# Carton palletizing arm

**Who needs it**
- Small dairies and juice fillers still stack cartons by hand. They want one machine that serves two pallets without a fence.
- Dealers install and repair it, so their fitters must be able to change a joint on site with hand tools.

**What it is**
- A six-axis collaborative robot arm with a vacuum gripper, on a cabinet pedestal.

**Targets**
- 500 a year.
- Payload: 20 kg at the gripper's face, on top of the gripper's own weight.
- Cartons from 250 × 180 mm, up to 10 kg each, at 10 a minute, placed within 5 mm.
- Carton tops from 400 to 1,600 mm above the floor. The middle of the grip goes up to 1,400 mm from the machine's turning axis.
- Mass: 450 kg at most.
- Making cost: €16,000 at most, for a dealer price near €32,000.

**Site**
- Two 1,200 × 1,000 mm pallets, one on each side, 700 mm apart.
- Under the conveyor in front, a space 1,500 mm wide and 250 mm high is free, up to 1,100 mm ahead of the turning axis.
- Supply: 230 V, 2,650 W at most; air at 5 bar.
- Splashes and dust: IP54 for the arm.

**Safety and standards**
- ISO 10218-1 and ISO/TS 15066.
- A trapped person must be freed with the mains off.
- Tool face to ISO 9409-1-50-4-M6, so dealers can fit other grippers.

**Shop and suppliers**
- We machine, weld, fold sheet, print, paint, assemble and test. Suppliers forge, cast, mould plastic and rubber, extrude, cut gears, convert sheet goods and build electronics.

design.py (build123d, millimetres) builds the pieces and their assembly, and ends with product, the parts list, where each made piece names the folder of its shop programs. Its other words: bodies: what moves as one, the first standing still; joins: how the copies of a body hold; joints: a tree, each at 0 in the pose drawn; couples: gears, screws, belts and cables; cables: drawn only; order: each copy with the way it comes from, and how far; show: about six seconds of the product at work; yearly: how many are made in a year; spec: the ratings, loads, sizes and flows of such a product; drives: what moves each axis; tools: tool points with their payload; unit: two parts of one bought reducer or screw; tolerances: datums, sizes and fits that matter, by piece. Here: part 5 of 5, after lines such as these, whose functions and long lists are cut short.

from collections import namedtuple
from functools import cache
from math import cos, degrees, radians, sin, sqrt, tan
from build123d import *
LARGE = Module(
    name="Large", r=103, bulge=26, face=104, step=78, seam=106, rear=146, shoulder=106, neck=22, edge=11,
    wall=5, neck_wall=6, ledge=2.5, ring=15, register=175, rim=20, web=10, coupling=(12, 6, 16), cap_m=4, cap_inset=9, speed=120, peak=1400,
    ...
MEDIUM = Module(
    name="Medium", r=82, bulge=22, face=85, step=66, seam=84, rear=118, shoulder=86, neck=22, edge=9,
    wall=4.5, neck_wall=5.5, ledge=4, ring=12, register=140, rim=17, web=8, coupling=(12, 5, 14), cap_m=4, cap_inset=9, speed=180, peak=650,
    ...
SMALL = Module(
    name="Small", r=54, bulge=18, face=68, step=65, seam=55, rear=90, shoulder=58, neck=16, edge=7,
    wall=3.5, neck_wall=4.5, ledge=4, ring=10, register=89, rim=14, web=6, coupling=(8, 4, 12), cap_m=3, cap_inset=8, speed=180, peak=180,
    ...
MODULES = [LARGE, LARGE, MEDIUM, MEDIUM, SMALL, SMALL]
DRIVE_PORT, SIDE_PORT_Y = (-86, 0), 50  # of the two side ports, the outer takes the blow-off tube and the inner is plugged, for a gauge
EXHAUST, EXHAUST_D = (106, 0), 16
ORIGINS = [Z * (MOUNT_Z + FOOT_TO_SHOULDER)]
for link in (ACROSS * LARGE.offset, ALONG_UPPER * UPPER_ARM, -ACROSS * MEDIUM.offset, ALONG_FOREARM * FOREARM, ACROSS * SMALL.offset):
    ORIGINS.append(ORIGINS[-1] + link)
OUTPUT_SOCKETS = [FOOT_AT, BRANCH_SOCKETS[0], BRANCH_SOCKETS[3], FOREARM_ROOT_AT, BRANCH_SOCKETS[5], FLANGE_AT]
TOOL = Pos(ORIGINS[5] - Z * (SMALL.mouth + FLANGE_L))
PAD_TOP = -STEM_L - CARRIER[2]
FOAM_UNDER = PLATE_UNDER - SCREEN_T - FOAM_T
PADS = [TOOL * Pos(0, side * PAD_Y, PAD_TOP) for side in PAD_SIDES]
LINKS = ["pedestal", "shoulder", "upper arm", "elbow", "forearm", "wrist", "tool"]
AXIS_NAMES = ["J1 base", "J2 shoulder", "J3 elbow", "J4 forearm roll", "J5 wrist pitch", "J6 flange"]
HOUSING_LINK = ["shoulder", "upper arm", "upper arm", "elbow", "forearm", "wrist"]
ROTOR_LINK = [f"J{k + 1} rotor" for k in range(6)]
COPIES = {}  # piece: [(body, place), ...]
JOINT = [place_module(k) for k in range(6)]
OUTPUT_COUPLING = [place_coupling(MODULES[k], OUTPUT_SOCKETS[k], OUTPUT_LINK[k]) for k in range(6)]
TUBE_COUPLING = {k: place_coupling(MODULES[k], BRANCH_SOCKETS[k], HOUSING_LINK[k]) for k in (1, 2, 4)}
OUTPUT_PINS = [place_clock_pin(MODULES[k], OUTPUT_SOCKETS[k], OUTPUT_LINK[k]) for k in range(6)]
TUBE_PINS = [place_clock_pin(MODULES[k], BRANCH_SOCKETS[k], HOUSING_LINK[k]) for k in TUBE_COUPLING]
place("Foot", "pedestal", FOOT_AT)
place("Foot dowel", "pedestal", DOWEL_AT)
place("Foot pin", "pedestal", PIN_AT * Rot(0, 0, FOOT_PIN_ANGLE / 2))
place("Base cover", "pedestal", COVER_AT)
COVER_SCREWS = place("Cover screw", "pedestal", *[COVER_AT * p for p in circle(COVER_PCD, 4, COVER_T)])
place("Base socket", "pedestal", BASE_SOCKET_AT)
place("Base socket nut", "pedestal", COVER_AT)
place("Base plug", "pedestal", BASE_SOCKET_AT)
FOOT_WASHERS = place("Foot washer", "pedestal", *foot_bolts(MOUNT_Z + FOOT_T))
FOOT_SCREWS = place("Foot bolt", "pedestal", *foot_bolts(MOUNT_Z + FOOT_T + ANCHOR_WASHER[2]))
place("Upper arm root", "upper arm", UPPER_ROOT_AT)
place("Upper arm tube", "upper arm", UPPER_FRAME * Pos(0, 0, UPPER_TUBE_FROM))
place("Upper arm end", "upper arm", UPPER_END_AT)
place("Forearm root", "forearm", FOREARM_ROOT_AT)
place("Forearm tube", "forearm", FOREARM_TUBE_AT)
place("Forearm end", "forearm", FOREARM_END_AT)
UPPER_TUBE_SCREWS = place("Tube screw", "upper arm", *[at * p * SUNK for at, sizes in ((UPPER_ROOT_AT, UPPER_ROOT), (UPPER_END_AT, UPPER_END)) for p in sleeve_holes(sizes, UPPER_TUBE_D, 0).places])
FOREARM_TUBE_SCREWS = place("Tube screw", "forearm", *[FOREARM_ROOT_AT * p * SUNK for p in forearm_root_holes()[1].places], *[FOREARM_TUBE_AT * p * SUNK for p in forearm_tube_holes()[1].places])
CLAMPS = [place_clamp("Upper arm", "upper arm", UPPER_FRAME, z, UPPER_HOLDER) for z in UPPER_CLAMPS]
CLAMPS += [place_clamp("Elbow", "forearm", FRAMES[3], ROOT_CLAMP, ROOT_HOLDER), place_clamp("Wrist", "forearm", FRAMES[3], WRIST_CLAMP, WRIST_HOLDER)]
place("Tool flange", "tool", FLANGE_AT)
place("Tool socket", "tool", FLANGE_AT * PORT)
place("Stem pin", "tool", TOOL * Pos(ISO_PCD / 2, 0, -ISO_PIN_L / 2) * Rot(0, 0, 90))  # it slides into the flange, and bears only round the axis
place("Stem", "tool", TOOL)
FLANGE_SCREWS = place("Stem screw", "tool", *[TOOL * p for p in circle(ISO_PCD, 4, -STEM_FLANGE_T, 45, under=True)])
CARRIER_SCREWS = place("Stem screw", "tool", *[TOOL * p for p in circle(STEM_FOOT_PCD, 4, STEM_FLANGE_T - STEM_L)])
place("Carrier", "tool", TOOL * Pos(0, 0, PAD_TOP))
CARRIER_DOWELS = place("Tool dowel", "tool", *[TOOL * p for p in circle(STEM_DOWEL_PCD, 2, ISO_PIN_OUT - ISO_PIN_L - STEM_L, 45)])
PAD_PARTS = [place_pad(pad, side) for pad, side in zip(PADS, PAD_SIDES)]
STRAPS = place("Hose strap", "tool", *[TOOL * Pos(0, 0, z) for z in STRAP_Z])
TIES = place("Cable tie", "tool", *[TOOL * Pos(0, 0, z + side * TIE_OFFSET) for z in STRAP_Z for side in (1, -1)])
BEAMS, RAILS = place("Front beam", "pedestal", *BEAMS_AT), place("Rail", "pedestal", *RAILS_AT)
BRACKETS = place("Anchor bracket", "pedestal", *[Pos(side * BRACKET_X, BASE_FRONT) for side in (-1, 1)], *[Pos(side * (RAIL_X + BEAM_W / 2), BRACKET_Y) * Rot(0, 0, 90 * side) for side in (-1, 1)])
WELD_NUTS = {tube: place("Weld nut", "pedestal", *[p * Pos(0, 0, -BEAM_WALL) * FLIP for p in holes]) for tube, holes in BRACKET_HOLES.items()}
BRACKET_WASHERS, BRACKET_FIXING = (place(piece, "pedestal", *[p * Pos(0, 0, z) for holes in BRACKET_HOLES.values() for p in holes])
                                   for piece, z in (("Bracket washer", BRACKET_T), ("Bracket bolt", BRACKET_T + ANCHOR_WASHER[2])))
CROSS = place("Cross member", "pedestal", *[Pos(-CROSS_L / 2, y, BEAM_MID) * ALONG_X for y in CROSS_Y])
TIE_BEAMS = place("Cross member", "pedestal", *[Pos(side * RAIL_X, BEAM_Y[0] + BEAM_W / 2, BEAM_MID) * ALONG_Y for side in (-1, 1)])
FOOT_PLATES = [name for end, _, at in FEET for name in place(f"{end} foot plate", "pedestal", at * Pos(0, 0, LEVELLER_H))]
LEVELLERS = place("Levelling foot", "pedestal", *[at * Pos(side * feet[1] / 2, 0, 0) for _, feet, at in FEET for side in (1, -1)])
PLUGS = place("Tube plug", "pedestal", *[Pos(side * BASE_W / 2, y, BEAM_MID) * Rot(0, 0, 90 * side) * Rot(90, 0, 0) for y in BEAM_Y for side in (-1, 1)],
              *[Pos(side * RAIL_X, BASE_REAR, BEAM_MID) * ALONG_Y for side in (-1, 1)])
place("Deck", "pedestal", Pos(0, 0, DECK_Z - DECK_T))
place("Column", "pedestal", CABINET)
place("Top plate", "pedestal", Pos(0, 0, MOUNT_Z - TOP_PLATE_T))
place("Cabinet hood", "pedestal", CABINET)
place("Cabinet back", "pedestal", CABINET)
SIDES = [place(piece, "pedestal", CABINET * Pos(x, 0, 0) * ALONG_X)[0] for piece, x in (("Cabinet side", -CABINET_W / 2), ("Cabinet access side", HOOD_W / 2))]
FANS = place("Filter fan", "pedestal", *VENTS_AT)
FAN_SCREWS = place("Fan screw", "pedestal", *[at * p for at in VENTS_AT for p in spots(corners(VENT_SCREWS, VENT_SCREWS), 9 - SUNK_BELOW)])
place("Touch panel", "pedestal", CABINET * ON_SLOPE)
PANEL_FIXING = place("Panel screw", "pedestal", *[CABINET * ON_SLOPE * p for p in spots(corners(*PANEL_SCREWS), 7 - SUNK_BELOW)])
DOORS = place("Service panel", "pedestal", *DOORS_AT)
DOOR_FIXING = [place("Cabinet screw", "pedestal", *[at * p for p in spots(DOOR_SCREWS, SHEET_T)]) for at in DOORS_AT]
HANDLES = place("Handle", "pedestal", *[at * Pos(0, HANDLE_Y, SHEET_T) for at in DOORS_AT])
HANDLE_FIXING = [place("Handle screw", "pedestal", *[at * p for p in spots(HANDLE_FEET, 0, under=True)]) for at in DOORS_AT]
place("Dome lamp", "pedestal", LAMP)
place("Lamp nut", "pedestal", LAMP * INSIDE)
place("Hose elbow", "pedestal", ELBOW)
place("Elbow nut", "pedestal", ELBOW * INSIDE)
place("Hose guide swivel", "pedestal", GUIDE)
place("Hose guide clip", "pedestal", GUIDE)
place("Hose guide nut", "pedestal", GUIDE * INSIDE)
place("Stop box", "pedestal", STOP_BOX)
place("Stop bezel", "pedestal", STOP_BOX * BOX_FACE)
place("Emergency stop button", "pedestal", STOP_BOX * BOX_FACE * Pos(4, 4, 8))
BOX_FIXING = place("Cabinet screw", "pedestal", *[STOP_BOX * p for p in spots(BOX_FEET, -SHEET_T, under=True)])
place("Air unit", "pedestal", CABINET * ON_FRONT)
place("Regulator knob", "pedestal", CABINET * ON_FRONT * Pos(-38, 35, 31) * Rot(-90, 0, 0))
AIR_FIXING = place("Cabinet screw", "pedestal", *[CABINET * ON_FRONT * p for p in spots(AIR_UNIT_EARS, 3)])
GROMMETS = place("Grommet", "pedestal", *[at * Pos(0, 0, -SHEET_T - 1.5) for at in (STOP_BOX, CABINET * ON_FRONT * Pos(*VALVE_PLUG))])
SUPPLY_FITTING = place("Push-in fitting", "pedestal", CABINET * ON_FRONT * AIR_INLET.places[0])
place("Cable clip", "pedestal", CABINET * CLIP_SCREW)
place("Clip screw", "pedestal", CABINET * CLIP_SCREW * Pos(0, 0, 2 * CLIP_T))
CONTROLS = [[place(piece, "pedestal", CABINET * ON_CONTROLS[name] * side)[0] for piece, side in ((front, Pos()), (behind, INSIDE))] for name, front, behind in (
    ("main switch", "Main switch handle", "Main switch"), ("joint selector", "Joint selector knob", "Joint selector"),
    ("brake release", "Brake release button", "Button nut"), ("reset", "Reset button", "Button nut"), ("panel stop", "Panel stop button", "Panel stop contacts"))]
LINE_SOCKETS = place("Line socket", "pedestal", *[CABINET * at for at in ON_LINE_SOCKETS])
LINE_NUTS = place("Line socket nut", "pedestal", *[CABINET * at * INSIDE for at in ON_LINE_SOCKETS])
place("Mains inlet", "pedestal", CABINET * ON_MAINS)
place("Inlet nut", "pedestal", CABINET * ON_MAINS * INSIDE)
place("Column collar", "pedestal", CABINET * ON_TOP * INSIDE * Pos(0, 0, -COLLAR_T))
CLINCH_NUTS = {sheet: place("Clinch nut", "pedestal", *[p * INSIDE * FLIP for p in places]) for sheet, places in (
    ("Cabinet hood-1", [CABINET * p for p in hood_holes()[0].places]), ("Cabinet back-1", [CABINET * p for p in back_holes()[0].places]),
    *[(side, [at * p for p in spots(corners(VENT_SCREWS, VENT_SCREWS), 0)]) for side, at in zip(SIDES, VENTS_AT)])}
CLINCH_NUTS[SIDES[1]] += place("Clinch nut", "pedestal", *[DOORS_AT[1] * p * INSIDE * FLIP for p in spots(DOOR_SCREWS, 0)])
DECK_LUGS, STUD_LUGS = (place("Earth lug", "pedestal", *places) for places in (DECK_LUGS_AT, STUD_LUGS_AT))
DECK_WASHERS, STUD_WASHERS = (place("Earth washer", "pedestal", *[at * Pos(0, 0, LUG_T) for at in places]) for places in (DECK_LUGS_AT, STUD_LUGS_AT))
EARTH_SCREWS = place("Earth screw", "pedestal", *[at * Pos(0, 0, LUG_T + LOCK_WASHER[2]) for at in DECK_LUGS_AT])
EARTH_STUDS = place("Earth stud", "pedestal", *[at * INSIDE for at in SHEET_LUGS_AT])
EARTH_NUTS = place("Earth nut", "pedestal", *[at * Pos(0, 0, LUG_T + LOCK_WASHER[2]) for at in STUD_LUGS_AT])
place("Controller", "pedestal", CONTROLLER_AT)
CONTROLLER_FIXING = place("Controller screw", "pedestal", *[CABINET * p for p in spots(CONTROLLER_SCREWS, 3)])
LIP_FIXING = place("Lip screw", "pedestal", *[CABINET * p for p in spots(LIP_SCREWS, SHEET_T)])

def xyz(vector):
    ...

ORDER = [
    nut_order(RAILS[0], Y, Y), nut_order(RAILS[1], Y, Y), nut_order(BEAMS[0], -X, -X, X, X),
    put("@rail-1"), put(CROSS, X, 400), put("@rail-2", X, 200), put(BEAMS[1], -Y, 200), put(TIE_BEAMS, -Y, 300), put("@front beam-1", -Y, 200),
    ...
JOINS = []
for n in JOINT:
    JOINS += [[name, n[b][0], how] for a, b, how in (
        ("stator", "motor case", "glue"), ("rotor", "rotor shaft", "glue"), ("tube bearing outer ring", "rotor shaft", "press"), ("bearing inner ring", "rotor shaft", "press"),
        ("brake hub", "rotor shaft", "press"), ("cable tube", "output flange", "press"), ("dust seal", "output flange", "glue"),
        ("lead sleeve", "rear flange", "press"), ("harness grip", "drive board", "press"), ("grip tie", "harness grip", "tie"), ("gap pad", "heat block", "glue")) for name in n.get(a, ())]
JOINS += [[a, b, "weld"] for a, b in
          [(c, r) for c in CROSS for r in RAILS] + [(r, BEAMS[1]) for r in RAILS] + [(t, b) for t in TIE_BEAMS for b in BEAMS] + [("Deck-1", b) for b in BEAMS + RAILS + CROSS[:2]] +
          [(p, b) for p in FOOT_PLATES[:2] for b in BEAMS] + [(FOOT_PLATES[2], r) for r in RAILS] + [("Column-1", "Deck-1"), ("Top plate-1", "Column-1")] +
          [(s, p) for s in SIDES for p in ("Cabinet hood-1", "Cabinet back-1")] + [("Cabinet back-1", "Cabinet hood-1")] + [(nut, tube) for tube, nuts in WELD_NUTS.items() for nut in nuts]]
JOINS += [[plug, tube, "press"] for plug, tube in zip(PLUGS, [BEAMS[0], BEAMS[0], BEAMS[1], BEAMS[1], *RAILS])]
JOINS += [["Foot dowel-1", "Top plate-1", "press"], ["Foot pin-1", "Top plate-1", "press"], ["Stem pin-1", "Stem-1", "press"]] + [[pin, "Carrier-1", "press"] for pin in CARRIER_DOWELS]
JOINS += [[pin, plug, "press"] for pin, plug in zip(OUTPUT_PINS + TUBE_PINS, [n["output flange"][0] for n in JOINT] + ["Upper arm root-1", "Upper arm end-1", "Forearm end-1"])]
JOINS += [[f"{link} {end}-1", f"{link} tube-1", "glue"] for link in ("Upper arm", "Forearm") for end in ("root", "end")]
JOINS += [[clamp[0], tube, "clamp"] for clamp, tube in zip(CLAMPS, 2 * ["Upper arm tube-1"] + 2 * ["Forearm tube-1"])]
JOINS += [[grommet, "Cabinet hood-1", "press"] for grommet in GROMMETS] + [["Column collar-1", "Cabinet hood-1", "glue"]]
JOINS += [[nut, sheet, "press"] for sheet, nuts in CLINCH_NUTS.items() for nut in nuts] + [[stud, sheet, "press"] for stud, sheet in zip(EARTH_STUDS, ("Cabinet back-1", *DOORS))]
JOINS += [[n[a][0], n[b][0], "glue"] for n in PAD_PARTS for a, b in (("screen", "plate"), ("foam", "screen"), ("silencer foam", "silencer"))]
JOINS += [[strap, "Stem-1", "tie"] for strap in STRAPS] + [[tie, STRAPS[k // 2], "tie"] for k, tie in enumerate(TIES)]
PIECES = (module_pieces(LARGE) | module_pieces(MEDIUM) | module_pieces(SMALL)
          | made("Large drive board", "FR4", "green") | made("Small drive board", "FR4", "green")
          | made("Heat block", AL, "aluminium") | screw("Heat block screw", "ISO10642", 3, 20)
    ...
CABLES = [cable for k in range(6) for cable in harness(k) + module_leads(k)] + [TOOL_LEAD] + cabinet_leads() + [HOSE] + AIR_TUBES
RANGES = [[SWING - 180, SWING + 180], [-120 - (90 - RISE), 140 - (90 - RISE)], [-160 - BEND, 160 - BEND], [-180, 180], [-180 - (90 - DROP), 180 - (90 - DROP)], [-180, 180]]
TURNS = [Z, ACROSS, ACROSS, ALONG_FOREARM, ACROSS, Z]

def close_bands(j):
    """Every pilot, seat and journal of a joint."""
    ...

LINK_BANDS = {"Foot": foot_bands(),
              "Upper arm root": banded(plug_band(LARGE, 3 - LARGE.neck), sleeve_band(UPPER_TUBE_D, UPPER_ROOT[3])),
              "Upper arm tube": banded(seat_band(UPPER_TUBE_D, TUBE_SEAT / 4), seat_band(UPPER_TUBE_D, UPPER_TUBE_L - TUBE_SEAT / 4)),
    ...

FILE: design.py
BODIES = {body: [name for piece, known in COPIES.items() for k, (on, _) in enumerate(known) if on == body for name in [f"{piece}-{k + 1}"]] for body in LINKS + ROTOR_LINK}

product = {
    "name": "Six-axis collaborative palletizing robot arm with vacuum tool, on its cabinet pedestal",
    "yearly": 500,
    "pieces": PIECES,
    "bodies": BODIES,
    "joins": JOINS,
    "joints": [{"name": AXIS_NAMES[k], "type": "hinge", "on": LINKS[k], "moves": LINKS[k + 1], "at": xyz(OUTPUT_SOCKETS[k].position), "axis": xyz(TURNS[k]), "range": RANGES[k]} for k in range(6)]
    + [{"name": ROTOR_LINK[k], "type": "hinge", "on": HOUSING_LINK[k], "moves": ROTOR_LINK[k], "at": xyz(ORIGINS[k]), "axis": xyz(TURNS[k])} for k in range(6)],
    "couples": [{"follows": ROTOR_LINK[k], "drive": AXIS_NAMES[k], "ratio": j.cup.ratio * (1 if HOUSING_LINK[k] == LINKS[k + 1] else -1),
                 "between": [JOINT[k]["reducer input"][0], JOINT[k]["reducer output"][0]], "unit": True} for k, j in enumerate(MODULES)],
    # Rated is the gear set's at 2000 rpm, and peak lies within the set's. The motors give both at a gear efficiency of 73% or more;
    # at 65%, J1 and J2 peak at 1326 N m, and J3 and J4 give 359 and 585.
    # At worst, with the cartons' centre 100 beyond the foam, the shoulder holds 985 N m, the elbow 465 and the wrist 135: each less than its set's largest average torque.
    # Above two thirds of their speed they run with a weakened field, on less torque.
    "drives": [{"joint": AXIS_NAMES[k], "by": [JOINT[k]["stator"][0], JOINT[k]["rotor"][0]], "rated": j.cup.rated, "peak": j.peak, "speed": j.speed, "brake": True} for k, j in enumerate(MODULES)],
    # The tool point lies in the foam's face, midway between the two pads.
    "tools": [{"on": "Carrier-1", "at": xyz((TOOL * Pos(0, 0, PAD_TOP + FOAM_UNDER)).position), "payload_kg": 20}],
    "tolerances": close_bands(LARGE) | close_bands(MEDIUM) | close_bands(SMALL) | LINK_BANDS,
    "cables": CABLES,
    "order": ORDER,
    "show": [
        {"move": dict(zip(AXIS_NAMES, pose)), "seconds": seconds} for pose, seconds in (
            ((0, 14, 10, 0, -24, 0), 0.9), ((0, -12, 6, 0, 6, 0), 0.8), ((-80, -18, 40, 0, -22, 90), 1.4), ((-80, 8, 38, 0, -46, 90), 0.8),
            ((-80, -20, 30, 0, -10, 90), 0.6), ((105, -15, 20, 25, -5, -95), 2.4), ((0, 0, 0, 0, 0, 0), 1.4))],
    # IP54 holds for the arm alone: the cabinet only keeps fingers out
    "spec": {"grams": 444000, "volts": 230, "watts": 2650, "ip": 54,
             "flows": [{"of": "air", "bar": 4, "in": xyz((pad * Pos(*DRIVE_PORT, 1)).position), "out": xyz((pad * Pos(*EXHAUST, -3)).position), "bore": 5} for pad in PADS]},
}
